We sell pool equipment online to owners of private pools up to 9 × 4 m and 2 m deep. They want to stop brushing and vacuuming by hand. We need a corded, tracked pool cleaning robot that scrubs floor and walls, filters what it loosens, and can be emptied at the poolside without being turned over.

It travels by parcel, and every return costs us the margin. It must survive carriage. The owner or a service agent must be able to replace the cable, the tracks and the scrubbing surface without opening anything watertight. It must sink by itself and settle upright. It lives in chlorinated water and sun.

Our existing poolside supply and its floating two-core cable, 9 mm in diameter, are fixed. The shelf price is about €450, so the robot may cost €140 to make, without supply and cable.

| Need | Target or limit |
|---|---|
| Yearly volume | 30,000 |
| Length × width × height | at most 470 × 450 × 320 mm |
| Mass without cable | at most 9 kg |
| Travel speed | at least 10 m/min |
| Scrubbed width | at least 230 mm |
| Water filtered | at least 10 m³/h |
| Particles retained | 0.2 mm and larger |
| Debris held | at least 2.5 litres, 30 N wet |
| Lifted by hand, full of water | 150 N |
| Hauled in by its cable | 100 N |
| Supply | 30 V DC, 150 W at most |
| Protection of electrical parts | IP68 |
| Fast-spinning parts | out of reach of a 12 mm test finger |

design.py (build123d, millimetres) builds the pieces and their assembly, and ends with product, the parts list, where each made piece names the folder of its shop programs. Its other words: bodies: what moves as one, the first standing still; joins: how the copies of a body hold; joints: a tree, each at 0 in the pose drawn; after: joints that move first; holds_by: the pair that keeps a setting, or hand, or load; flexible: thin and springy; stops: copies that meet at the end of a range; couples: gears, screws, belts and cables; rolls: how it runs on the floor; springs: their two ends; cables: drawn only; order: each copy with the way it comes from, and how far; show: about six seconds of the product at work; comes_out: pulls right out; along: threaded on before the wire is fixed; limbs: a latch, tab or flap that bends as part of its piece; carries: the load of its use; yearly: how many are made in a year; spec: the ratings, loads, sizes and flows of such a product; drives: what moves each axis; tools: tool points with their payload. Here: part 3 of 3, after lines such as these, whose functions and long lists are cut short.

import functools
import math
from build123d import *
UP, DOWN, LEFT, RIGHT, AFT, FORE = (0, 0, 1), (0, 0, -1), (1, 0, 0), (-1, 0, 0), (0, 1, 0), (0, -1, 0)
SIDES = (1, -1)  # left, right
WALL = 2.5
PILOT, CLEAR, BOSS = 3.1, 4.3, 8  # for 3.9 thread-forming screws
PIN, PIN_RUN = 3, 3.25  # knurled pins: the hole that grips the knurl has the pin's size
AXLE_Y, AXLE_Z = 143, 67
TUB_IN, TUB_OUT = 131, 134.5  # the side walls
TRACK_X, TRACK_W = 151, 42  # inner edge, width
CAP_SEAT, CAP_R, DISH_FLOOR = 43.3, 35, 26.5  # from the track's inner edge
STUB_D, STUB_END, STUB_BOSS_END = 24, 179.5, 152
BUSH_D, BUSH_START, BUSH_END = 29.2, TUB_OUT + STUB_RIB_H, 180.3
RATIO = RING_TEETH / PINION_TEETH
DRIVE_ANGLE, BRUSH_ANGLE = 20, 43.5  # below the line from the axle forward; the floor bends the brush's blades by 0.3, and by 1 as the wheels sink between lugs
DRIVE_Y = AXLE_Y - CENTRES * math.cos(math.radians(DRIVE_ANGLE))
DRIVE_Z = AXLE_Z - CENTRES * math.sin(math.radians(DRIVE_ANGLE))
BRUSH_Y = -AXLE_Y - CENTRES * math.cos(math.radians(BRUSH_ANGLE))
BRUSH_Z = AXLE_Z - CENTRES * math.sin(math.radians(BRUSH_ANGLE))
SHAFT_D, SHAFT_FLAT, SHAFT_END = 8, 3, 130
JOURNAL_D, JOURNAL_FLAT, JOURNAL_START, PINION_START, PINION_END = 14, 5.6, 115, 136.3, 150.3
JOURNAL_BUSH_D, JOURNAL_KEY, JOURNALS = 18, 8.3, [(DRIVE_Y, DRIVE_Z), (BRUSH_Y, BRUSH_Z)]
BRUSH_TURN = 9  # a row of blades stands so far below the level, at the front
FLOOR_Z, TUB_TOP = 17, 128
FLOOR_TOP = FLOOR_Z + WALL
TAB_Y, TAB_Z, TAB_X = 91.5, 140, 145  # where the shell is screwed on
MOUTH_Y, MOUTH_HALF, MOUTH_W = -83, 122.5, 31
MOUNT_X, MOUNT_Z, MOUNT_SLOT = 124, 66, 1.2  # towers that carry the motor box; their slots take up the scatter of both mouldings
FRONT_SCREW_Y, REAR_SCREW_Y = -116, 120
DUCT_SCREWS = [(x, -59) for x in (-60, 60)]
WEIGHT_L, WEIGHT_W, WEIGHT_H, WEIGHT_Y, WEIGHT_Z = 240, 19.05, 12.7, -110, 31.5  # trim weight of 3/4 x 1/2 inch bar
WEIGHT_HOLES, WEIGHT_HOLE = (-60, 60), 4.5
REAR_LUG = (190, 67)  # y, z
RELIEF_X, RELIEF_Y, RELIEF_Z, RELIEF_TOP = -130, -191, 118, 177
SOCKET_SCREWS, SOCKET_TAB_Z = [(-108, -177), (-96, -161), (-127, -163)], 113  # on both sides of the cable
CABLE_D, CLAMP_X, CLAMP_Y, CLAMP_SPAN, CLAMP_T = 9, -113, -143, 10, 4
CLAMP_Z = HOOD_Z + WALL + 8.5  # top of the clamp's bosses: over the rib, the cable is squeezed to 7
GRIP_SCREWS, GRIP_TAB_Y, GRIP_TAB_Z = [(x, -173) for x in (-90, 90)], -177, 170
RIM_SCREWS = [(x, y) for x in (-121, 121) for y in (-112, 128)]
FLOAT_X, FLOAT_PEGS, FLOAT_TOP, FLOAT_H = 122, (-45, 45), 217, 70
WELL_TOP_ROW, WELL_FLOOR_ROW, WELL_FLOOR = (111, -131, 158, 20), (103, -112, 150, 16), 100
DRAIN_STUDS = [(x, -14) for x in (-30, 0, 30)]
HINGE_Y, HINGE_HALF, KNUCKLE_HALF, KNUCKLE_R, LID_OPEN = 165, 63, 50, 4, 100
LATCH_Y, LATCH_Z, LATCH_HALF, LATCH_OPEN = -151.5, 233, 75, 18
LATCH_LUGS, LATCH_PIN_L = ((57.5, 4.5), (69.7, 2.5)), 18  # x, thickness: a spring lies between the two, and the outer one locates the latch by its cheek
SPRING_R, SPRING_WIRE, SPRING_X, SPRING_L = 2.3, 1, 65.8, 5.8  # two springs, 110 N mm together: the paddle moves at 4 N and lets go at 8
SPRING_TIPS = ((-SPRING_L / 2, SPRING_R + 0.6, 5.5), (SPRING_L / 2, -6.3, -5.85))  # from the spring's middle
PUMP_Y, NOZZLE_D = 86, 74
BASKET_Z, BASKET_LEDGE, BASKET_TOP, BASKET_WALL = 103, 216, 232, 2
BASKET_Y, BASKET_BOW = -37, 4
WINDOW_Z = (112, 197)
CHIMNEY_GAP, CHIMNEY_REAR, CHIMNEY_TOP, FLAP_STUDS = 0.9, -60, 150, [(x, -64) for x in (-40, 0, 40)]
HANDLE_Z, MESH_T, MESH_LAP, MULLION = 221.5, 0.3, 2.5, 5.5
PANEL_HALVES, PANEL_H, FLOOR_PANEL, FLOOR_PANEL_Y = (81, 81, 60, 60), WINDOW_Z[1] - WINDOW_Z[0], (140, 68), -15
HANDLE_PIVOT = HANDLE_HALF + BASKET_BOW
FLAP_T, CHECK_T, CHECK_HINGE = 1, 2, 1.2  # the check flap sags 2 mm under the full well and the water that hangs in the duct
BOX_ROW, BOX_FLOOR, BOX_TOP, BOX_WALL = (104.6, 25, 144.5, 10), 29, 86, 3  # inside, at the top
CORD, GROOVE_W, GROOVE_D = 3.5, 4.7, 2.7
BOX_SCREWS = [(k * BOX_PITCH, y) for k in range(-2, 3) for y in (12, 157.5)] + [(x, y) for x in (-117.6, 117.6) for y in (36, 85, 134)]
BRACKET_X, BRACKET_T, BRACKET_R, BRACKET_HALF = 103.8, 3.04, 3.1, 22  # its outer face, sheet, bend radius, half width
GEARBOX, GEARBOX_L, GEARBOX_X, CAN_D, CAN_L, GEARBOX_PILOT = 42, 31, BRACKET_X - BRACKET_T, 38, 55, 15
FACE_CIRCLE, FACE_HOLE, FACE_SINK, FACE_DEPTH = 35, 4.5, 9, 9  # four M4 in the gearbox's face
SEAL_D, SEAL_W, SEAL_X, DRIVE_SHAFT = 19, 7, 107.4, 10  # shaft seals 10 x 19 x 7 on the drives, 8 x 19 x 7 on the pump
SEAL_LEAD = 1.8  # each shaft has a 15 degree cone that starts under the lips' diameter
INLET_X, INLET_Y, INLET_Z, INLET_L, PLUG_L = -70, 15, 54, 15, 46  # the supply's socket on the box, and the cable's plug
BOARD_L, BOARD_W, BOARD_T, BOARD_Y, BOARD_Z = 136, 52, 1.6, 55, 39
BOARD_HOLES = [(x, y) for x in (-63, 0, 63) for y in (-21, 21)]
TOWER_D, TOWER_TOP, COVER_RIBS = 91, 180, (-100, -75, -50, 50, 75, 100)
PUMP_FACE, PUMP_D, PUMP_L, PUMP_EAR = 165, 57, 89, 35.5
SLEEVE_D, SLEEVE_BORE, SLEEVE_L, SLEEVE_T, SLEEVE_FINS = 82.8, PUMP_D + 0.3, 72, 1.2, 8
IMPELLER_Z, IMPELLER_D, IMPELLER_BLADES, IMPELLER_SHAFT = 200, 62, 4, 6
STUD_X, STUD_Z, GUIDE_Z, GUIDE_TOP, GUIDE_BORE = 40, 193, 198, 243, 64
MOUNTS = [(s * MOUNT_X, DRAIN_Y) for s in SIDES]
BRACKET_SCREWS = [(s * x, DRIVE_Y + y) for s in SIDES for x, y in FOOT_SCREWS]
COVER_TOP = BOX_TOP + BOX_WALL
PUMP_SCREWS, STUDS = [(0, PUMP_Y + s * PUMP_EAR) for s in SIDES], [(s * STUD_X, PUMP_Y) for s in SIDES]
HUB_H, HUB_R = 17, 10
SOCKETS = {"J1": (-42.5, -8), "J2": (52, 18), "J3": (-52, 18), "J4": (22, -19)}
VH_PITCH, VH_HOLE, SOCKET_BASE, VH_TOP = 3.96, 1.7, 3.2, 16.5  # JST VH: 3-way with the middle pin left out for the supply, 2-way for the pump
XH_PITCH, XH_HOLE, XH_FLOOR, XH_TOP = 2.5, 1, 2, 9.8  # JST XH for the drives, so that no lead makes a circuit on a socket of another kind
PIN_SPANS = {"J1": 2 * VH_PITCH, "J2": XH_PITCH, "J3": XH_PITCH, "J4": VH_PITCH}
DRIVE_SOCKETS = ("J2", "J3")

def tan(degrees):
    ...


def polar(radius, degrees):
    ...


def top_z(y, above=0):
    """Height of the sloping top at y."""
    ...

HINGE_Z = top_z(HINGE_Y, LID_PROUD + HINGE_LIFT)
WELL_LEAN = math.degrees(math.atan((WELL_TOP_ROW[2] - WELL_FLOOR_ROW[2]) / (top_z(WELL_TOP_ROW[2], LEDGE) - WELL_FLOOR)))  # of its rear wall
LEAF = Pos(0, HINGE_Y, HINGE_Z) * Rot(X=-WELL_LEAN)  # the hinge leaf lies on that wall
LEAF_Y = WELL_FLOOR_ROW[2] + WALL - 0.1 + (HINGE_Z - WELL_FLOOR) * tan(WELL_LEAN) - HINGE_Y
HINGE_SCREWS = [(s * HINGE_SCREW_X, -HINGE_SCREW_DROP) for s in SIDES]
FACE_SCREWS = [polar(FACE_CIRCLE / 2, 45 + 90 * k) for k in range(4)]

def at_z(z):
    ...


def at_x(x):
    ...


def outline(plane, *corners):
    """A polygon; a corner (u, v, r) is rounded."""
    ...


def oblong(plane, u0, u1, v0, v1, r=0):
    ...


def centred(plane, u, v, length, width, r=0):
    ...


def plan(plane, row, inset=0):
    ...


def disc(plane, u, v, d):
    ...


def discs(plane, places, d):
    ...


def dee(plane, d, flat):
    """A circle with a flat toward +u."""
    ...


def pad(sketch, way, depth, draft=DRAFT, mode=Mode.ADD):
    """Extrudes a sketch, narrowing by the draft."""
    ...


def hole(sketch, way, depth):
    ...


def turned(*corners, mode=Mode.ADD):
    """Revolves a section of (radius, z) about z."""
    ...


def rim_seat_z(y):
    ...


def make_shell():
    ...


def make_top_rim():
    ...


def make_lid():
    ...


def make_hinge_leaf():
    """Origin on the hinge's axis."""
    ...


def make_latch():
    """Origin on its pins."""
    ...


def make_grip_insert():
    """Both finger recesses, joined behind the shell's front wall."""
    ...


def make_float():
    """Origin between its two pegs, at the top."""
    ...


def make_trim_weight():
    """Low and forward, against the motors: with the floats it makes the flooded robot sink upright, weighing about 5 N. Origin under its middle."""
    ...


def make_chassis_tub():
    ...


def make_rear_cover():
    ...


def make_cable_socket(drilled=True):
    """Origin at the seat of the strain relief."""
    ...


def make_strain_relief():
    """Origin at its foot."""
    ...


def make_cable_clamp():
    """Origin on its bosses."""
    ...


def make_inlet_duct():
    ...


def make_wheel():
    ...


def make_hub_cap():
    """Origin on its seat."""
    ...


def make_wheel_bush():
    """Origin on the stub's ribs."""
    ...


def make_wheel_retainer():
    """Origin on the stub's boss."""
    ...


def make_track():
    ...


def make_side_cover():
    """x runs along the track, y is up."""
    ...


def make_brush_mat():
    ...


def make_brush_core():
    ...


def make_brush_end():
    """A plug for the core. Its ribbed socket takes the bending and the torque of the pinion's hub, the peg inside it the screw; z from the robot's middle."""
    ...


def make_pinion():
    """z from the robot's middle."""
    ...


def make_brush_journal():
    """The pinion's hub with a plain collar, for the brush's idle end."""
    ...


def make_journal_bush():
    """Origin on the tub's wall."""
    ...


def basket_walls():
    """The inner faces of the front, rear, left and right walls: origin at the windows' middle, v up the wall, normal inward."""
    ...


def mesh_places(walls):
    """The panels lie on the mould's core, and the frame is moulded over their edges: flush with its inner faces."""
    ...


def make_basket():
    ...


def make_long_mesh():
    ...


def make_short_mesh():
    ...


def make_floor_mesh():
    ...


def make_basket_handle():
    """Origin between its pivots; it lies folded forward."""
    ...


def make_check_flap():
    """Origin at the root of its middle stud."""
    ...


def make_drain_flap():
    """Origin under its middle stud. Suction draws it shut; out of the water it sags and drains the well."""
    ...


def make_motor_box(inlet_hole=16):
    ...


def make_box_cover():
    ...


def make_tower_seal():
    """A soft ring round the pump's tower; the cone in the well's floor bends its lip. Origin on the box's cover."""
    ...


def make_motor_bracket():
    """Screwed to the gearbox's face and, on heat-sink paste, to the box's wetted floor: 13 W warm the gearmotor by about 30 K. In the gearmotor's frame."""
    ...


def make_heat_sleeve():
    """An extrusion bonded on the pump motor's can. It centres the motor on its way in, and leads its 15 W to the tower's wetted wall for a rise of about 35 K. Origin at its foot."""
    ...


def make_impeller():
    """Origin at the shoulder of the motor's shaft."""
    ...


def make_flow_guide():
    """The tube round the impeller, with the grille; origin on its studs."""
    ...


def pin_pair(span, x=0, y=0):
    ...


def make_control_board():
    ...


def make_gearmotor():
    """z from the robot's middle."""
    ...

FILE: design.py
def make_gearmotor_shaft():
    r, shoulder = DRIVE_SHAFT / 2, JOURNAL_START - 0.3
    with BuildPart() as shaft:
        turned((0, GEARBOX_X - 16), (r, GEARBOX_X - 16), (r, shoulder - SEAL_LEAD), (r - SEAL_LEAD * tan(15), shoulder), (SHAFT_D / 2, shoulder),
               (SHAFT_D / 2, SHAFT_END - 0.5), (SHAFT_D / 2 - 0.5, SHAFT_END), (2, SHAFT_END), (2, SHAFT_END - 12), (0, SHAFT_END - 12))
        hole(oblong(at_z(shoulder), SHAFT_FLAT, 5, -5, 5), UP, 20)
    return shaft.part


def make_pump_motor():
    """Origin on its mounting face."""
    with BuildPart() as motor:
        turned((0, -PUMP_L), (9, -PUMP_L), (9, 4 - PUMP_L), (PUMP_D / 2, 4 - PUMP_L, 2), (PUMP_D / 2, 0), (11, 0), (11, 5), (0, 5))
        pad(centred(at_z(0), 0, 0, 14, 2 * PUMP_EAR + 9, 6.5), DOWN, 3, 0)
        hole(discs(at_z(0), [(0, -PUMP_EAR), (0, PUMP_EAR)], CLEAR), DOWN, 3)
        pad([centred(at_z(4 - PUMP_L), s * 8, -16, 5, 0.8) for s in SIDES], DOWN, 6, 0)  # terminals
        hole(disc(at_z(5), 0, 0, SHAFT_D + 0.06), DOWN, 70)
    return motor.part


def make_pump_shaft():
    shoulder = IMPELLER_Z - PUMP_FACE
    with BuildPart() as shaft:
        turned((0, -65), (SHAFT_D / 2, -65), (SHAFT_D / 2, shoulder - SEAL_LEAD), (SHAFT_D / 2 - SEAL_LEAD * tan(15), shoulder), (0, shoulder))
        pad(dee(at_z(shoulder), IMPELLER_SHAFT, 2.5), UP, 13.8, 0)
        hole(disc(at_z(shoulder + 13.8), 0, 0, 3), DOWN, 10)
    return shaft.part


def make_shaft_seal(shaft):
    with BuildPart() as seal:
        r = shaft / 2 - 0.2  # the lips press on the shaft
        turned((SEAL_D / 2 + 0.1, 0), (SEAL_D / 2 + 0.1, SEAL_W), (8.2, SEAL_W), (8.2, 2), (r + 2.2, 2), (r + 2.2, 6), (r + 0.8, 6), (r, 4.8), (r + 0.9, 2.6), (r, 0.8), (r + 0.8, 0))
    return seal.part


def make_o_ring():
    path = plan(at_z(0), BOX_ROW, -BOX_WALL - CORD / 2 + 0.05).outer_wire()
    with BuildPart() as ring:
        sweep(disc(Plane(path @ 0, z_dir=path % 0), 0, 0, CORD), path)
    return ring.part


def make_supply_socket():
    """Sealed two-pole panel socket with potted pins; a flat keys the plug. Origin on the box's boss."""
    with BuildPart() as socket:
        turned((0, -8), (8, -8), (8, 0), (7, 0), (7, INLET_L - 0.5), (6.5, INLET_L), (0, INLET_L))
        pad(outline(at_z(0), *[polar(10.95, k * 60) for k in range(6)]), UP, 3.5, 0)
        hole(dee(at_z(INLET_L), 10.2, 4.1), DOWN, 9)
        pad(discs(at_z(-12), [(0, s * 2.5) for s in SIDES], 1.6), UP, INLET_L + 10, 0)
    return socket.part


def make_supply_plug():
    """In the same frame. Its M14 x 1 coupling nut is drawn in one with the body"""
    with BuildPart() as plug:
        turned((7, 5), (10, 5, 0.8), (10, 20, 0.8), (8.5, 20), (8.5, PLUG_L - 8), (6, PLUG_L), (CABLE_D / 2, PLUG_L), (CABLE_D / 2, PLUG_L - 14), (0, PLUG_L - 14), (0, INLET_L), (7, INLET_L))
        pad(dee(at_z(INLET_L), 10, 4), DOWN, 8.5, 0)
        hole(discs(at_z(INLET_L - 8.5), [(0, s * 2.5) for s in SIDES], 1.6), UP, 7.5)
    return plug.part


def make_board_socket(span):
    """JST VH header, with the wall that keys and latches its plug. Origin between its pins, on the board."""
    half = span / 2 + 1.9
    with BuildPart() as socket:
        pad(oblong(at_z(0), -half, half, -4.8, 2), UP, SOCKET_BASE, 0)
        pad(oblong(at_z(0), 1.2 - half, half - 1.2, 2, 3.7), UP, 9.4, 0)
        pad(discs(at_z(-3.7), pin_pair(span), 1.2), UP, 14.6, 0)
    return socket.part


def make_lead_plug(span):
    """JST VH housing, in the same frame."""
    half = span / 2 + 1.9
    with BuildPart() as plug:
        pad(oblong(at_z(SOCKET_BASE), -half, half, -4.5, 1.9), UP, VH_TOP - SOCKET_BASE, 0)
        pad(outline(at_x(-2), (1.9, 10), (3.8, 10), (3.8, 6), (5, 6), (5.8, 15), (4.6, 15), (4.3, 11.5), (1.9, 11.5)), LEFT, 4, 0)  # latch
        hole(discs(at_z(SOCKET_BASE), pin_pair(span), 1.12), UP, 8.5)
    return plug.part


def make_drive_socket():
    """JST XH header: the two slots in its shroud key the plug. Origin between its pins, on the board."""
    with BuildPart() as socket:
        pad(oblong(at_z(0), -3.7, 3.7, -3.4, 2.35), UP, 7, 0)
        hole([oblong(at_z(XH_FLOOR), -2.95, 2.95, -2.65, 1.65), *[oblong(at_z(XH_FLOOR), s * 1.2, s * 2.2, 1, 3) for s in SIDES]], UP, 5)
        pad(discs(at_z(-3.4), pin_pair(XH_PITCH), 0.7), UP, 9.8, 0)
    return socket.part


def make_drive_plug():
    """JST XH housing, in the same frame."""
    with BuildPart() as plug:
        pad([oblong(at_z(XH_FLOOR), -2.85, 2.85, -2.55, 1.55), *[oblong(at_z(XH_FLOOR), s * 1.35, s * 2.05, 1, 2.2) for s in SIDES]], UP, XH_TOP - XH_FLOOR, 0)
        pad(oblong(at_z(XH_TOP), -3.65, 3.65, -2.55, 1.55), DOWN, 0.8, 0)  # flange for the fingers
        hole(discs(at_z(XH_FLOOR), pin_pair(XH_PITCH), 0.62), UP, 5)
    return plug.part


def screw(d, length, head, height, point):
    """Pan head with a cross recess; origin under the head."""
    with BuildPart() as part:
        turned((0, -length), (d / 2 - min(point, 0.4 * d), -length), (d / 2, point - length), (d / 2, 0), (head / 2, 0), (head / 2, height, 0.5 * height), (0, height))
        for u, v in ((0.5 * head, 0.2 * d), (0.2 * d, 0.5 * head)):
            hole(centred(at_z(height), 0, 0, u, v), DOWN, 0.55 * height)
    return part.part


def tapping_screw(d, length):
    return screw(d, length, 1.9 * d, 0.83 * d, 0.8 * d)


def countersunk_screw():
    """ISO 10642 M4 x 10; origin at the top of its head."""
    with BuildPart() as part:
        turned((0, -10), (1.6, -10), (2, -9.6), (2, -2.48), (4.48, 0), (0, 0))
        hole(outline(at_z(0), *[polar(1.44, k * 60) for k in range(6)]), DOWN, 1.5)
    return part.part


def knurled_pin(length, knurl, head=0):
    """The knurl begins at z = 0; a round head stands on the other end."""
    r, crest = PIN / 2, PIN / 2 + 0.045  # its ridges rise to 3.2, and are drawn as a band of their mean size
    end = [(r, length), (head / 2, length), (head / 2, length + 2, 1.5), (0, length + 2)] if head else [(r, length - 0.3), (r - 0.3, length), (0, length)]
    with BuildPart() as pin:
        turned((0, 0), (r - 0.3, 0), (crest, 0.4), (crest, knurl), (r, knurl + 0.3), *end)
    return pin.part


def make_washer():
    with BuildPart() as washer:
        pad(disc(at_z(0), 0, 0, 7) - disc(at_z(0), 0, 0, 3.2), UP, 0.5, 0)
    return washer.part


def make_latch_spring():
    """Torsion spring on the latch's pin; its coils are drawn as a ring of their mean thickness. Origin in their middle."""
    with BuildPart() as spring:
        end, mean = at_x(-SPRING_L / 2 - 0.6), SPRING_WIRE * math.pi / 4
        pad(disc(end, 0, 0, 2 * SPRING_R + mean) - disc(end, 0, 0, 2 * SPRING_R - mean), LEFT, SPRING_L + 1.2, 0)
        for tip, angle in zip(SPRING_TIPS, (0, 150)):
            root, tip = Vector(tip[0], *polar(SPRING_R, angle)), Vector(tip)
            pad(disc(Plane(root, z_dir=tip - root), 0, 0, SPRING_WIRE - 0.05), (tip - root).normalized(), (tip - root).length, 0)
    return spring.part


# Places

def outward(side, x=0, y=0, z=AXLE_Z):
    """z points out of that side, y up."""
    return Plane((side * x, y, z), (0, side, 0), (side, 0, 0)).location


def facing(way, x, y, z):
    return Plane((x, y, z), z_dir=way).location


def pinion_place(side, y, z, below):
    """Turned so that a tooth lies in a gap of the ring gear."""
    angle = 180 + below if side > 0 else -below
    return outward(side, 0, y, z) * Rot(Z=(1 - RATIO) * angle)


WHEELS = [(s, y) for y in (AXLE_Y, -AXLE_Y) for s in SIDES]  # left rear, right rear, left front, right front
DRIVES = [pinion_place(s, DRIVE_Y, DRIVE_Z, DRIVE_ANGLE) for s in SIDES]
BRUSH_ENDS = [pinion_place(s, BRUSH_Y, BRUSH_Z, BRUSH_ANGLE) for s in SIDES]  # the right one carries the pinion
LATCH = Pos(0, LATCH_Y, LATCH_Z)
SPRINGS = [LATCH * Pos(s * SPRING_X, 0) for s in SIDES]
GEARMOTORS = [outward(s, 0, DRIVE_Y, DRIVE_Z) for s in SIDES]
ROLLER = outward(1, 0, BRUSH_Y, BRUSH_Z) * Rot(Z=180 + BRUSH_TURN)
FLOOR_MESH = Pos(0, FLOOR_PANEL_Y, BASKET_Z + BASKET_WALL - MESH_T)
INLET = facing(FORE, INLET_X, INLET_Y, INLET_Z)
ON_BOARD = {name: Pos(x, BOARD_Y + y, BOARD_Z + BOARD_T) for name, (x, y) in SOCKETS.items()}

if __name__ == "__main__":
    wheel, hub_cap, wheel_bush, retainer, track, side_cover = make_wheel(), make_hub_cap(), make_wheel_bush(), make_wheel_retainer(), make_track(), make_side_cover()
    pinion, journal_bush, brush_end, foam, bracket = make_pinion(), make_journal_bush(), make_brush_end(), make_float(), make_motor_bracket()
    gearmotor, gearmotor_shaft, seal, long_mesh, short_mesh = make_gearmotor(), make_gearmotor_shaft(), make_shaft_seal(DRIVE_SHAFT), make_long_mesh(), make_short_mesh()
    screw_13, screw_16, screw_22, small_screw, brush_screw = tapping_screw(3.9, 13), tapping_screw(3.9, 16), tapping_screw(3.9, 22), tapping_screw(2.9, 9.5), tapping_screw(2.9, 16)
    drive_socket, drive_plug, washer, latch_spring, face_screw = make_drive_socket(), make_drive_plug(), make_washer(), make_latch_spring(), countersunk_screw()
    pinion_screw, impeller_screw = screw(4, 12, 8, 3.1, 0.48), screw(3, 10, 5.6, 2.4, 0.36)
    hinge_pin, latch_pin, handle_pin = knurled_pin(25, 8), knurled_pin(LATCH_PIN_L, 5), knurled_pin(10, 6.5, 5.2)
    assembly = Compound(children=[
        make_chassis_tub(),  # Chassis tub-1
        make_rear_cover(),  # Rear cover-1
        make_inlet_duct(),  # Inlet duct-1
        Pos(0, WEIGHT_Y, WEIGHT_Z) * make_trim_weight(),  # Trim weight-1
        make_shell(),  # Shell-1
        make_top_rim(),  # Top rim-1
        make_grip_insert(),  # Grip insert-1
        *[Pos(s * FLOAT_X, 0, FLOAT_TOP) * Rot(Z=90 - 90 * s) * foam for s in SIDES],  # Float
        Pos(*DRAIN_STUDS[1], WELL_FLOOR - WALL - FLAP_T) * make_drain_flap(),  # Drain flap-1
        LEAF * make_hinge_leaf(),  # Hinge leaf-1
        make_lid(),  # Lid-1
        LATCH * make_latch(),  # Latch-1
        *[place * latch_spring for place in SPRINGS],  # Latch spring
        *[outward(s, HINGE_HALF - 25, HINGE_Y, HINGE_Z) * hinge_pin for s in SIDES],  # Hinge pin
        *[outward(s, LATCH_HALF - LATCH_PIN_L, LATCH_Y, LATCH_Z) * latch_pin for s in SIDES],  # Latch pin
        Pos(RELIEF_X, RELIEF_Y, RELIEF_Z) * make_cable_socket(),  # Cable socket-1
        Pos(RELIEF_X, RELIEF_Y, RELIEF_Z) * make_strain_relief(),  # Strain relief-1
        Pos(CLAMP_X, CLAMP_Y, CLAMP_Z) * make_cable_clamp(),  # Cable clamp-1
        *[outward(s, TRACK_X, y) * wheel for s, y in WHEELS],  # Wheel
        *[outward(s, TRACK_X + CAP_SEAT, y) * hub_cap for s, y in WHEELS],  # Hub cap
        *[outward(s, BUSH_START, y) * wheel_bush for s, y in WHEELS],  # Wheel bush
        *[outward(s, STUB_BOSS_END, y) * retainer for s, y in WHEELS],  # Wheel retainer
        *[outward(s, TRACK_X) * track for s in SIDES],  # Track
        *[outward(s, TRACK_X) * side_cover for s in SIDES],  # Side cover
        *[place * pinion for place in (*DRIVES, BRUSH_ENDS[1])],  # Pinion
        *[outward(s, TUB_OUT, y, z) * Rot(Z=90 - 90 * s) * journal_bush for y, z in JOURNALS for s in SIDES],  # Journal bush
        ROLLER * make_brush_mat(),  # Brush mat-1
        ROLLER * make_brush_core(),  # Brush core-1
        *[place * brush_end for place in BRUSH_ENDS],  # Brush end
        BRUSH_ENDS[0] * make_brush_journal(),  # Brush journal-1
        make_basket(),  # Basket-1
        *[place * long_mesh for place in mesh_places(basket_walls()[:2])],  # Long mesh
        *[place * short_mesh for place in mesh_places(basket_walls()[2:])],  # Short mesh
        FLOOR_MESH * make_floor_mesh(),  # Floor mesh-1
        Pos(*FLAP_STUDS[1], CHIMNEY_TOP) * make_check_flap(),  # Check flap-1
        Pos(0, BASKET_Y, HANDLE_Z) * make_basket_handle(),  # Basket handle-1
        *[outward(s, HANDLE_PIVOT - 6.9, BASKET_Y, HANDLE_Z) * handle_pin for s in SIDES],  # Handle pin
        make_motor_box(),  # Motor box-1
        make_box_cover(),  # Box cover-1
        Pos(0, PUMP_Y, COVER_TOP) * make_tower_seal(),  # Tower seal-1
        Pos(Z=BOX_TOP - GROOVE_D / 2) * make_o_ring(),  # O-ring-1
        *[place * gearmotor for place in GEARMOTORS],  # Gearmotor
        *[place * gearmotor_shaft for place in DRIVES],  # Gearmotor shaft
        *[place * bracket for place in GEARMOTORS],  # Motor bracket
        *[place * Pos(Z=SEAL_X) * seal for place in GEARMOTORS],  # Drive seal
        Pos(0, PUMP_Y, TOWER_TOP) * make_shaft_seal(SHAFT_D),  # Shaft seal-1
        Pos(0, PUMP_Y, PUMP_FACE - 3 - SLEEVE_L) * make_heat_sleeve(),  # Heat sleeve-1
        Pos(0, PUMP_Y, PUMP_FACE) * make_pump_motor(),  # Pump motor-1
        Pos(0, PUMP_Y, PUMP_FACE) * make_pump_shaft(),  # Pump shaft-1
        Pos(0, PUMP_Y, IMPELLER_Z) * make_impeller(),  # Impeller-1
        Pos(0, PUMP_Y, STUD_Z) * make_flow_guide(),  # Flow guide-1
        Pos(0, BOARD_Y, BOARD_Z) * make_control_board(),  # Control board-1
        ON_BOARD["J4"] * make_board_socket(PIN_SPANS["J4"]),  # Board socket-1
        ON_BOARD["J4"] * make_lead_plug(PIN_SPANS["J4"]),  # Lead plug-1
        ON_BOARD["J1"] * make_board_socket(PIN_SPANS["J1"]),  # Feed socket-1
        ON_BOARD["J1"] * make_lead_plug(PIN_SPANS["J1"]),  # Feed plug-1
        *[ON_BOARD[name] * drive_socket for name in DRIVE_SOCKETS],  # Drive socket
        *[ON_BOARD[name] * drive_plug for name in DRIVE_SOCKETS],  # Drive plug
        INLET * make_supply_socket(),  # Supply socket-1
        INLET * make_supply_plug(),  # Supply plug-1
        *[Pos(x, BOARD_Y + y, BOARD_Z + BOARD_T) * small_screw for x, y in BOARD_HOLES],  # Board screw
        *[place * Pos(u, v, BRACKET_X - 0.02) * face_screw for place in GEARMOTORS for u, v in FACE_SCREWS],  # Face screw
        *[Pos(x, y, BOX_FLOOR + BRACKET_T) * small_screw for x, y in BRACKET_SCREWS],  # Bracket screw
        *[facing(DOWN, x, y, PUMP_FACE - 3) * screw_13 for x, y in PUMP_SCREWS],  # Pump screw
        *[Pos(x, y, COVER_TOP) * screw_16 for x, y in BOX_SCREWS],  # Box screw
        Pos(0, PUMP_Y, IMPELLER_Z + HUB_H) * impeller_screw,  # Impeller screw-1
        *[Pos(x, y, STUD_Z + WALL) * screw_13 for x, y in STUDS],  # Guide screw
        *[facing(DOWN, x, y, MOUNT_Z - 3) * screw_16 for x, y in MOUNTS],  # Mount screw
        *[place * Pos(Z=SHAFT_END + 3) * pinion_screw for place in DRIVES],  # Pinion screw
        *[place * Pos(Z=SHAFT_END + 3) * washer for place in BRUSH_ENDS],  # Brush washer
        *[place * Pos(Z=SHAFT_END + 3.5) * brush_screw for place in BRUSH_ENDS],  # Brush screw
        *[outward(s, STUB_BOSS_END + WALL, y) * screw_16 for s, y in WHEELS],  # Wheel screw
        *[Pos(x, y, FLOOR_TOP + 10 + WALL) * screw_13 for x, y in DUCT_SCREWS],  # Duct screw
        *[facing(DOWN, 0, y, FLOOR_Z + 3.5) * small_screw for y in (FRONT_SCREW_Y, REAR_SCREW_Y)],  # Base screw
        *[outward(s, TUB_OUT, *REAR_LUG) * screw_16 for s in SIDES],  # Rear screw
        *[Pos(x, WEIGHT_Y, WEIGHT_Z + WEIGHT_H) * screw_22 for x in WEIGHT_HOLES],  # Weight screw
        *[Pos(x, y, RELIEF_Z) * screw_16 for x, y in SOCKET_SCREWS],  # Socket screw
        *[Pos(CLAMP_X + s * CLAMP_SPAN, CLAMP_Y, CLAMP_Z + CLAMP_T) * screw_13 for s in SIDES],  # Clamp screw
        *[facing(DOWN, x, y, GRIP_TAB_Z - WALL) * screw_13 for x, y in GRIP_SCREWS],  # Grip screw
        *[facing(DOWN, x, y, rim_seat_z(y) - 3.6) * screw_16 for x, y in RIM_SCREWS],  # Rim screw
        *[LEAF * facing(FORE, x, LEAF_Y - WALL, z) * screw_13 for x, z in HINGE_SCREWS],  # Hinge screw
        *[outward(s, TAB_X + 3.1, y, TAB_Z) * screw_13 for s in SIDES for y in (-TAB_Y, TAB_Y)],  # Shell screw
    ])

BLACK, GREY, CHARCOAL, ORANGE, WHITE = "#1f1f21 plastic", "#7b7a80 plastic", "#333335 plastic", "#f98012 plastic", "#ecebe6 plastic"
ACETAL = "acetal (POM)"


def made(name, material, finish, **more):
    return {name: {"folder": name.lower().replace(" ", "_"), "material": material, "finish": finish, **more}}


def copies(name, *numbers):
    return [f"{name}-{n}" for n in numbers]


def put(names, way=None, travel=40, **more):
    step = {"put": [names] if isinstance(names, str) else names, **more}
    return {**step, "from": way, "travel": travel} if way else step


def each_side(name, travel=40, left=(1,), right=(2,)):
    return [put(copies(name, *left), LEFT, travel), put(copies(name, *right), RIGHT, travel)]


def hinge(name, at, axis=LEFT, on="frame", **more):
    return {"name": name, "type": "hinge", "on": on, "moves": name, "at": at, "axis": axis, **more}


def lead(finish, d, *points):
    return {"d": d, "finish": finish, "through": [["frame", at, way] for at, way in points]}


def socket_pin(name, k):
    x, y = pin_pair(PIN_SPANS[name], *SOCKETS[name])[k]
    return x, BOARD_Y + y - 0.5, BOARD_Z + BOARD_T + (XH_TOP if name in DRIVE_SOCKETS else VH_TOP) - 2


WHEEL_NAMES = ["left rear wheel", "right rear wheel", "left front wheel", "right front wheel"]
WALL_MESHES = [*copies("Long mesh", 1, 2, 3, 4), *copies("Short mesh", 1, 2, 3, 4)]
CORES = ("red rubber", "black rubber")
HEADERS, PLUGS = ["Board socket-1", "Feed socket-1", *copies("Drive socket", 1, 2)], ["Lead plug-1", "Feed plug-1", *copies("Drive plug", 1, 2)]
TERMINAL_X = GEARBOX_X - GEARBOX_L - CAN_L + 0.5
SCREWS = {"TAPPING 3.9x16": ["Box", "Mount", "Wheel", "Rear", "Rim", "Socket"], "TAPPING 3.9x13": ["Pump", "Guide", "Duct", "Clamp", "Grip", "Hinge", "Shell"],
          "TAPPING 3.9x22": ["Weight"], "TAPPING 2.9x9.5": ["Board", "Base", "Bracket"], "TAPPING 2.9x16": ["Brush"], "ISO10642 M4x10": ["Face"],
          "ISO7045 M4x12": ["Pinion"], "ISO7045 M3x10": ["Impeller"]}  # the last two turn with their shafts, and have a locking patch (DIN 267-28)
GEARMOTOR = "brushed DC gear motor 24 V 20 W, 30:1, 120 rpm, 0.7 N m, thermal cut-out, 10 mm stainless shaft"

PUMP_MOTOR = "brushed DC motor 24 V 80 W, 2800 rpm, two ball bearings, thermal cut-out, 8 mm stainless shaft"

product = {
    "name": "Tracked pool cleaning robot",
    "yearly": 30000,
    "pieces": {
        **made("Chassis tub", "PP", BLACK), **made("Rear cover", "PP", BLACK), **made("Inlet duct", "PP", BLACK),
        **made("Shell", "ASA", GREY), **made("Top rim", "ASA", GREY), **made("Grip insert", "ASA", ORANGE), **made("Float", "foam", "white foam"),
        **made("Lid", "ASA", CHARCOAL), **made("Latch", "ASA", CHARCOAL), **made("Hinge leaf", "PP-GF30", BLACK), **made("Trim weight", "stainless steel 316", "stainless steel"),
        **made("Cable socket", "PP-GF30", BLACK), **made("Strain relief", "TPU", "black rubber"), **made("Cable clamp", "PP-GF30", BLACK),
        **made("Wheel", "PP", BLACK), **made("Hub cap", "ASA", GREY), **made("Wheel bush", ACETAL, WHITE), **made("Wheel retainer", ACETAL, WHITE),
        **made("Track", "TPU", "black rubber"), **made("Side cover", "ASA", GREY), **made("Pinion", ACETAL, WHITE), **made("Journal bush", "HDPE", BLACK),
        **made("Brush mat", "TPE", "#d9d3d3 plastic"),
        **made("Brush core", "PVC", "dark grey plastic"), **made("Brush end", "PVC", "dark grey plastic"), **made("Brush journal", ACETAL, WHITE),
        **made("Basket", "PP", BLACK), **made("Basket handle", "PP-GF30", BLACK),
        **made("Long mesh", "fabric", "white fabric"), **made("Short mesh", "fabric", "white fabric"), **made("Floor mesh", "fabric", "white fabric"),
        **made("Check flap", "rubber EPDM", "black rubber"), **made("Drain flap", "rubber EPDM", "black rubber"), **made("Tower seal", "rubber EPDM", "black rubber"),
        **made("Motor box", "PP-GF30", BLACK), **made("Box cover", "PP-GF30", BLACK),
        **made("Motor bracket", "aluminium 5052-H32", "aluminium"), **made("Heat sleeve", "aluminium 6063-T6", "aluminium"),
        **made("Impeller", "PP-GF30", BLACK), **made("Flow guide", "PP", BLACK), **made("Control board", "FR4", "green"),
        "Gearmotor": {"bought": GEARMOTOR, "material": "steel", "finish": "zinc steel", "grams": 500,
                      "threads": [{"male": False, "d": 4, "pitch": 0.7, "from": [u, v, GEARBOX_X], "to": [u, v, GEARBOX_X - FACE_DEPTH]} for u, v in FACE_SCREWS]},
        "Gearmotor shaft": {"bought": GEARMOTOR, "material": "stainless steel 316", "finish": "stainless steel", "grams": 20,
                            "threads": [{"male": False, "d": 4, "pitch": 0.7, "from": [0, 0, SHAFT_END], "to": [0, 0, SHAFT_END - 12]}]},
        "Pump motor": {"bought": PUMP_MOTOR, "material": "steel", "finish": "zinc steel", "grams": 1020},
        "Pump shaft": {"bought": PUMP_MOTOR, "material": "stainless steel 316", "finish": "stainless steel", "grams": 42,
                       "threads": [{"male": False, "d": 3, "pitch": 0.5, "from": [0, 0, IMPELLER_Z - PUMP_FACE + 13.8], "to": [0, 0, IMPELLER_Z - PUMP_FACE + 3.8]}]},
        **{name: {"bought": f"twin-lip shaft seal {d} x 19 x 7, NBR with a stainless spring", "material": "rubber NBR", "finish": "black rubber", "grams": 3} for name, d in (("Shaft seal", SHAFT_D), ("Drive seal", DRIVE_SHAFT))},
        "O-ring": {"bought": "O-ring 208 x 3.5, NBR 70", "material": "rubber NBR", "finish": "black rubber", "grams": 8},
        "Supply socket": {"bought": "IP68 power inlet socket, 2-pole, 60 V 10 A, M16 x 1.5, potted, with its sealing ring", "material": "PA6", "finish": "black plastic", "grams": 9,
                          "threads": [{"male": True, "d": 16, "pitch": 1.5, "from": [0, 0, 0], "to": [0, 0, -8]}, {"male": True, "d": 14, "pitch": 1, "from": [0, 0, 3.5], "to": [0, 0, INLET_L]}]},
        "Supply plug": {"bought": "IP68 power plug, 2-pole, 60 V 10 A, keyed, with coupling nut and seals, for 9 mm cable", "material": "PA6", "finish": "black plastic", "grams": 16,
                        "threads": [{"male": False, "d": 14, "pitch": 1, "from": [0, 0, 5], "to": [0, 0, INLET_L]}]},
        "Board socket": {"bought": "JST B2P-VH socket, 2-way, 10 A", "material": "PA6", "finish": WHITE, "grams": 0.7},
        "Lead plug": {"bought": "JST VHR-2N plug, 2-way, 10 A", "material": "PA6", "finish": WHITE, "grams": 0.9},
        "Feed socket": {"bought": "JST B2P3-VH socket, 3-way without its middle pin, 10 A", "material": "PA6", "finish": WHITE, "grams": 0.9},
        "Feed plug": {"bought": "JST VHR-3N plug, 3-way, 10 A", "material": "PA6", "finish": WHITE, "grams": 1.2},
        "Drive socket": {"bought": "JST B2B-XH-A socket, 2-way, 3 A", "material": "PA6", "finish": WHITE, "grams": 0.3},
        "Drive plug": {"bought": "JST XHP-2 plug, 2-way, 3 A", "material": "PA6", "finish": WHITE, "grams": 0.3},
        "Latch spring": {"bought": "torsion spring 1.0 x 4.6, 6 coils, 316 stainless spring wire, 30 degrees of preload", "material": "stainless steel 316", "finish": "stainless steel", "grams": 0.7, "flexible": True},
        **{f"{use} pin": {"bought": f"knurled pin 3 x {length}, A4 stainless, with a straight knurl at one end", "material": "stainless steel 316", "finish": "stainless steel", "grams": grams}
           for use, length, grams in (("Hinge", 25, 1.4), ("Latch", LATCH_PIN_L, 1))},
        "Handle pin": {"bought": "round-head knurled pin 3 x 10, head 5.2, A4 stainless", "material": "stainless steel 316", "finish": "stainless steel", "grams": 0.8},
        "Brush washer": {"bought": "ISO7089 M3", "material": "stainless steel 316", "finish": "stainless steel"},
        **{f"{use} screw": {"bought": size, "material": "stainless steel 316", "finish": "blackened steel" if use == "Shell" else "stainless steel"} for size, uses in SCREWS.items() for use in uses},
    },
    "bodies": {
        "frame": ["Chassis tub-1"],
        **{name: [f"Wheel-{k}", f"Hub cap-{k}"] for k, name in enumerate(WHEEL_NAMES, 1)},
        **{name: [f"Pinion-{k}", f"Gearmotor shaft-{k}", f"Pinion screw-{k}"] for k, name in enumerate(("left pinion", "right pinion"), 1)},
        "brush": ["Brush core-1", "Brush mat-1", "Brush journal-1", "Pinion-3", *copies("Brush end", 1, 2), *copies("Brush washer", 1, 2), *copies("Brush screw", 1, 2)],
        "impeller": ["Impeller-1", "Pump shaft-1", "Impeller screw-1"],
        "lid": ["Lid-1", *copies("Latch pin", 1, 2)],
        "latch": ["Latch-1"],
        "basket": ["Basket-1", *WALL_MESHES, "Floor mesh-1", "Check flap-1"],
        "handle": ["Basket handle-1", *copies("Handle pin", 1, 2)],
    },
    "joins": [
        *[[bush, "Chassis tub-1", "snap"] for bush in copies("Journal bush", 1, 2, 3, 4)],
        *[[f"Hub cap-{k}", f"Wheel-{k}", "snap"] for k in (1, 2, 3, 4)],
        *[[cover, "Chassis tub-1", "snap"] for cover in copies("Side cover", 1, 2)],
        *[[block, "Shell-1", "press"] for block in copies("Float", 1, 2)],
        ["Drain flap-1", "Top rim-1", "snap"], ["Check flap-1", "Basket-1", "snap"], ["Strain relief-1", "Cable socket-1", "snap"],
        *[[pin, "Hinge leaf-1", "press"] for pin in copies("Hinge pin", 1, 2)], *[[pin, "Lid-1", "press"] for pin in copies("Latch pin", 1, 2)],
        *[[pin, "Basket handle-1", "press"] for pin in copies("Handle pin", 1, 2)],
        ["Brush mat-1", "Brush core-1", "snap"], *[[end, "Brush core-1", "glue"] for end in copies("Brush end", 1, 2)],
        *[[mesh, "Basket-1", "overmould"] for mesh in (*WALL_MESHES, "Floor mesh-1")], ["Heat sleeve-1", "Pump motor-1", "glue"],
        *[join for header, plug in zip(HEADERS, PLUGS) for join in ([header, "Control board-1", "solder"], [plug, header, "press"])],  # a plug also latches
        *[[seal_copy, "Motor box-1", "press"] for seal_copy in copies("Drive seal", 1, 2)], ["Shaft seal-1", "Box cover-1", "press"], ["Tower seal-1", "Box cover-1", "press"],
    ],
    "joints": [
        *[hinge(name, (s * (TRACK_X + 10), y, AXLE_Z)) for name, (s, y) in zip(WHEEL_NAMES, WHEELS)],
        *[hinge(name, (s * SHAFT_END, DRIVE_Y, DRIVE_Z)) for name, s in zip(("left pinion", "right pinion"), SIDES)],
        hinge("brush", (0, BRUSH_Y, BRUSH_Z)),
        hinge("impeller", (0, PUMP_Y, IMPELLER_Z), UP),
        hinge("lid", (0, HINGE_Y, HINGE_Z), RIGHT, range=[0, LID_OPEN], holds_by=["Latch-1", "Top rim-1"], after={"latch": LATCH_OPEN}),
        hinge("latch", (0, LATCH_Y, LATCH_Z), RIGHT, "lid", range=[0, LATCH_OPEN]),
        {"name": "basket", "type": "slide", "on": "frame", "moves": "basket", "at": (0, BASKET_Y, BASKET_Z), "axis": UP, "range": [0, 170], "comes_out": True, "holds_by": "hand", "after": {"latch": LATCH_OPEN, "lid": LID_OPEN}},
        hinge("handle", (0, BASKET_Y, HANDLE_Z), RIGHT, "basket", range=[0, 180], holds_by="hand", after={"latch": LATCH_OPEN, "lid": LID_OPEN}),
    ],
    "stops": [{"joint": "lid", "at": 0, "between": ["Lid-1", "Top rim-1"]}, {"joint": "lid", "at": LID_OPEN, "between": ["Lid-1", "Hinge leaf-1"]},
              *[{"joint": "latch", "at": angle, "between": ["Latch-1", "Lid-1"]} for angle in (0, LATCH_OPEN)],
              {"joint": "basket", "at": 0, "between": ["Basket-1", "Top rim-1"]},
              *[{"joint": "handle", "at": angle, "between": ["Basket handle-1", "Basket-1"]} for angle in (0, 180)]],
    "couples": [
        *[{"follows": f"{side} pinion", "drive": f"{side} rear wheel", "ratio": RATIO, "between": [f"Pinion-{k}", f"Wheel-{k}"]} for k, side in enumerate(("left", "right"), 1)],
        *[{"follows": f"{side} front wheel", "drive": f"{side} rear wheel", "between": [f"Wheel-{k + 2}", f"Wheel-{k}"], "belt": f"Track-{k}"} for k, side in enumerate(("left", "right"), 1)],
        {"follows": "brush", "drive": "right front wheel", "ratio": RATIO, "between": ["Pinion-3", "Wheel-4"]},
    ],
    "drives": [
        *[{"joint": WHEEL_NAMES[k - 1], "by": [f"Gearmotor-{k}", f"Gearmotor shaft-{k}"], "rated": 2.4, "peak": 5.5, "speed": 180} for k in (1, 2)],
        {"joint": "impeller", "by": ["Pump motor-1", "Pump shaft-1"], "rated": 0.22, "peak": 0.35, "speed": 16800},
    ],
    "tools": [{"on": "Basket-1", "at": (0, BASKET_Y, sum(WINDOW_Z) / 2), "payload_kg": 3}],
    # The wheels roll inside the tracks, which lie on the floor
    "rolls": {"along": FORE, "wheels": [[name, f"Wheel-{k}"] for k, name in enumerate(WHEEL_NAMES, 1)], "driven_by": "right rear wheel"},
    "limbs": [{"name": "check flap", "of": "Check flap-1", "box": [[-60, -34, -1], [60, -5, 3]], "at": [0, FLAP_STUDS[1][1] - 5, CHIMNEY_TOP + CHECK_HINGE], "axis": RIGHT, "range": [0, 70]}],
    "springs": [{"copy": f"Latch spring-{k}", "from": ["lid", tuple(place.position + SPRING_TIPS[0])], "to": ["latch", tuple(place.position + SPRING_TIPS[1])]} for k, place in enumerate(SPRINGS, 1)],
    # Supply: 30 V, 5 A from the poolside box, whose button is the stop, by the floating cable, its plug and the sealed socket to J1 and the 6.3 A fuse.
    # 30 V rail: H-bridge U3 to J2 and the left gearmotor, U4 to J3 and the right one (24 V by pulsing, 0.9 A, limited to 2.1 A); switch Q1 to J4 and the pump (3.3 A).
    # 5 V rail, 20 mA from U1: the pump's gate driver U7. 3.3 V rail, 15 mA from U5: controller U2, inertial sensor U6 and shunt amplifier U8.
    # U2 reads the supply, its own temperature and each motor's shunt (R1 pump, through U8 at 0.5 V an ampere; R11 left, R12 right): a track over 1.3 A for half a second backs off, then stops.
    # It holds all three motors together to 5.6 A: the pump gets what the drives leave.
    "cables": [
        lead("black rubber", CABLE_D, ((RELIEF_X, RELIEF_Y, RELIEF_TOP - 6), DOWN), ((RELIEF_X - 0.2, RELIEF_Y - 0.7, RELIEF_Z + 8), DOWN), ((-127, -186, 107), (0.35, 0.7, -1)), ((-119, -170, 95.5), (0.5, 1, -0.25)),
             ((CLAMP_X, CLAMP_Y, CLAMP_Z - CABLE_D / 2 + 0.3), AFT), ((-115, -120, 94), (0, 1, -0.15)), ((-96, -76, 74), (0.7, 1, -0.7)), ((INLET_X, INLET_Y - PLUG_L - 1, INLET_Z), AFT), ((INLET_X, INLET_Y - PLUG_L + 13, INLET_Z), AFT)),
        *[lead(colour, 2.6, (tuple((INLET * Pos(0, 5 * k - 2.5, -11)).position), AFT), ((-60 + 4 * k, 42 - 3 * k, 66 + 3 * k), (0.8, 0.6, 0.2)), (socket_pin("J1", k), DOWN)) for k, colour in enumerate(CORES)],
        *[lead(colour, 1.8, ((s * TERMINAL_X, DRIVE_Y + 24 * k - 12, DRIVE_Z + 8), (-s, 0, 0)), ((s * (10 - 4 * k), 84, 66 + 3 * k), (0.3 * s, -1, 0)), ((s * 38, 74 - 3 * k, 67), (s, 0, 0)), (socket_pin(name, k), DOWN))
          for s, name in zip(SIDES, DRIVE_SOCKETS) for k, colour in enumerate(CORES)],
        *[lead(colour, 2.2, ((16 * k - 8, PUMP_Y - 16, PUMP_FACE - PUMP_L), DOWN), ((30, 57 + 3 * k, 68 + 3 * k), LEFT), ((80 + 4 * k, 47, 74), FORE), ((50, 37 - 3 * k, 74), RIGHT), (socket_pin("J4", k), DOWN))
          for k, colour in enumerate(CORES)],  # the loop lets the cover be laid aside
    ],
    "order": [
        {"group": "pump motor", "steps": [put(["Pump motor-1", "Pump shaft-1"]), put("Heat sleeve-1", DOWN, 100)]},
        *[{"group": f"drive {k}", "steps": [put([f"Gearmotor-{k}", f"Gearmotor shaft-{k}"]), put(f"Motor bracket-{k}", (s, 0, 0), 100), put(copies("Face screw", *range(4 * k - 3, 4 * k + 1)), (s, 0, 0), 40)]} for k, s in zip((1, 2), SIDES)],
        {"group": "pump", "steps": [put("Box cover-1"), put("Shaft seal-1", UP, 15), put("@pump motor", DOWN, 140), put(copies("Pump screw", 1, 2), DOWN, 100)]},
        {"group": "board", "steps": [put("Control board-1"), put(HEADERS, UP, 10)]},
        {"group": "motor block", "steps": [
            put("Motor box-1"), *each_side("Drive seal", 15), put("Supply socket-1", FORE, 20),
            *[put(f"@drive {k}", path=[[-26.5 * s, 0, 0], [0, 0, 70]]) for k, s in zip((1, 2), SIDES)],
            put(copies("Bracket screw", *range(1, len(BRACKET_SCREWS) + 1)), UP, 70), put("@board", UP, 60),
            put(copies("Board screw", *range(1, len(BOARD_HOLES) + 1)), UP, 60), put(PLUGS, UP, 50),  # the pump's plug goes in with the cover held beside the box
            put("O-ring-1", UP, 10), put("@pump", UP, 30), put(copies("Box screw", *range(1, len(BOX_SCREWS) + 1)), UP, 25),
            put("Tower seal-1", UP, 110), put("Impeller-1", UP, 25), put("Impeller screw-1", UP, 20), put("Flow guide-1", UP), put(copies("Guide screw", 1, 2), UP, 60)]},
        {"group": "roller", "steps": [put("Brush core-1"), *each_side("Brush end", 25), put("Brush mat-1", in_place="wound")]},
        {"group": "rim", "steps": [put("Top rim-1"), put("Drain flap-1", DOWN, 10), put("Hinge leaf-1", path=[[0, 0, -40], [0, 40, 0]]), put(copies("Hinge screw", 1, 2), (0, -1, tan(WELL_LEAN)), 25)]},
        {"group": "top", "steps": [
            put("Shell-1"), put("Grip insert-1", path=[[0, 60, 0], [0, 0, -150]]), put(copies("Grip screw", 1, 2), DOWN, 90), put("@rim", UP, 170),
            put(copies("Rim screw", 1, 2, 3, 4), DOWN, 150), put(copies("Float", 1, 2), DOWN, 130)]},
        {"group": "filter", "steps": [
            put([*WALL_MESHES, "Floor mesh-1"]), put("Basket-1", DOWN, 135),  # the panels lie on the mould's core, and the frame is moulded over them
            put("Check flap-1", UP, 100), put("Basket handle-1", UP, 25), *each_side("Handle pin", 15)]},
        put("Chassis tub-1"), put("Inlet duct-1", UP, 140), put(copies("Duct screw", 1, 2), UP, 130), put("Base screw-1", DOWN, 25),
        put("Trim weight-1", UP, 130), put(copies("Weight screw", 1, 2), UP, 130),
        put("Rear cover-1", AFT, 100), *each_side("Rear screw", 50), put("Base screw-2", DOWN, 25),
        put("@motor block", UP, 130), put(copies("Mount screw", 1, 2), DOWN, 70), put("@roller", DOWN, 90), *each_side("Journal bush", 60, (1, 3), (2, 4)),
        put(["Pinion-1", "Brush journal-1"], LEFT, 70), put(copies("Pinion", 2, 3), RIGHT, 70), *each_side("Pinion screw", 60), *each_side("Brush washer", 60), *each_side("Brush screw", 60),
        put("Supply plug-1", path=[[0, -15, 0], [0, 0, 100]]), put("Cable socket-1", UP), put("Cable clamp-1", UP), put([*copies("Socket screw", 1, 2, 3), *copies("Clamp screw", 1, 2)], UP), put("Strain relief-1", UP, 20),
        put("@top", UP, 170), *each_side("Shell screw", 50, (1, 2), (3, 4)),
        *[step for name in ("Wheel bush", "Wheel", "Wheel retainer", "Wheel screw") for step in each_side(name, 65, (1, 3), (2, 4))],
        *each_side("Side cover", 70), put(copies("Track", 1, 2), in_place="wound"),  # an endless track is stretched over its wheels
        *each_side("Hub cap", 30, (1, 3), (2, 4)),
        put("@filter", UP, 170), put("Lid-1", UP), *each_side("Hinge pin", 80), put(copies("Latch spring", 1, 2), FORE), put("Latch-1", FORE),
        *[put(f"Latch pin-{k}", path=[[-18.5 * s, 0, 0], [0, 0, -28], [0, -60, 0]]) for k, s in zip((1, 2), SIDES)],  # the latch is pinned to the lid on the bench
    ],
    "show": [
        {"move": {"left rear wheel": 270, "right rear wheel": 270, "impeller": 2880, "check flap": 70}, "seconds": 2, "steady": True},
        {"move": {"left rear wheel": 90, "right rear wheel": 90, "impeller": 4320, "check flap": 0}, "seconds": 1.2, "steady": True},
        {"move": {"latch": LATCH_OPEN}, "seconds": 0.4},
        {"move": {"lid": LID_OPEN}, "seconds": 1},
        {"move": {"handle": 90}, "seconds": 0.5},
        {"move": {"basket": 150}, "seconds": 1},
    ],
    "carries": [{"on": ["Basket-1"], "newtons": 30}],  # 3 litres of wet debris
    "spec": {"size": [400, 430, 290], "grams": 7500, "volts": 30, "watts": 150, "ip": 68,
             "loads": [{"on": "Grip insert-1", "newtons": 150, "way": [0, -1, 0.27], "at": [0, -179, 153]},  # lifted out full of water
                       {"on": "Cable socket-1", "newtons": 100, "way": UP, "at": [RELIEF_X, RELIEF_Y, RELIEF_Z]},  # hauled in by its cable
                       {"on": "Basket handle-1", "newtons": 30, "way": UP}],
             "flows": [{"of": "water", "bar": 0.1, "in": [0, MOUTH_Y, FLOOR_Z + 4], "out": [0, PUMP_Y + 16, top_z(PUMP_Y, 17)], "open": {"check flap": 70}}]},
}
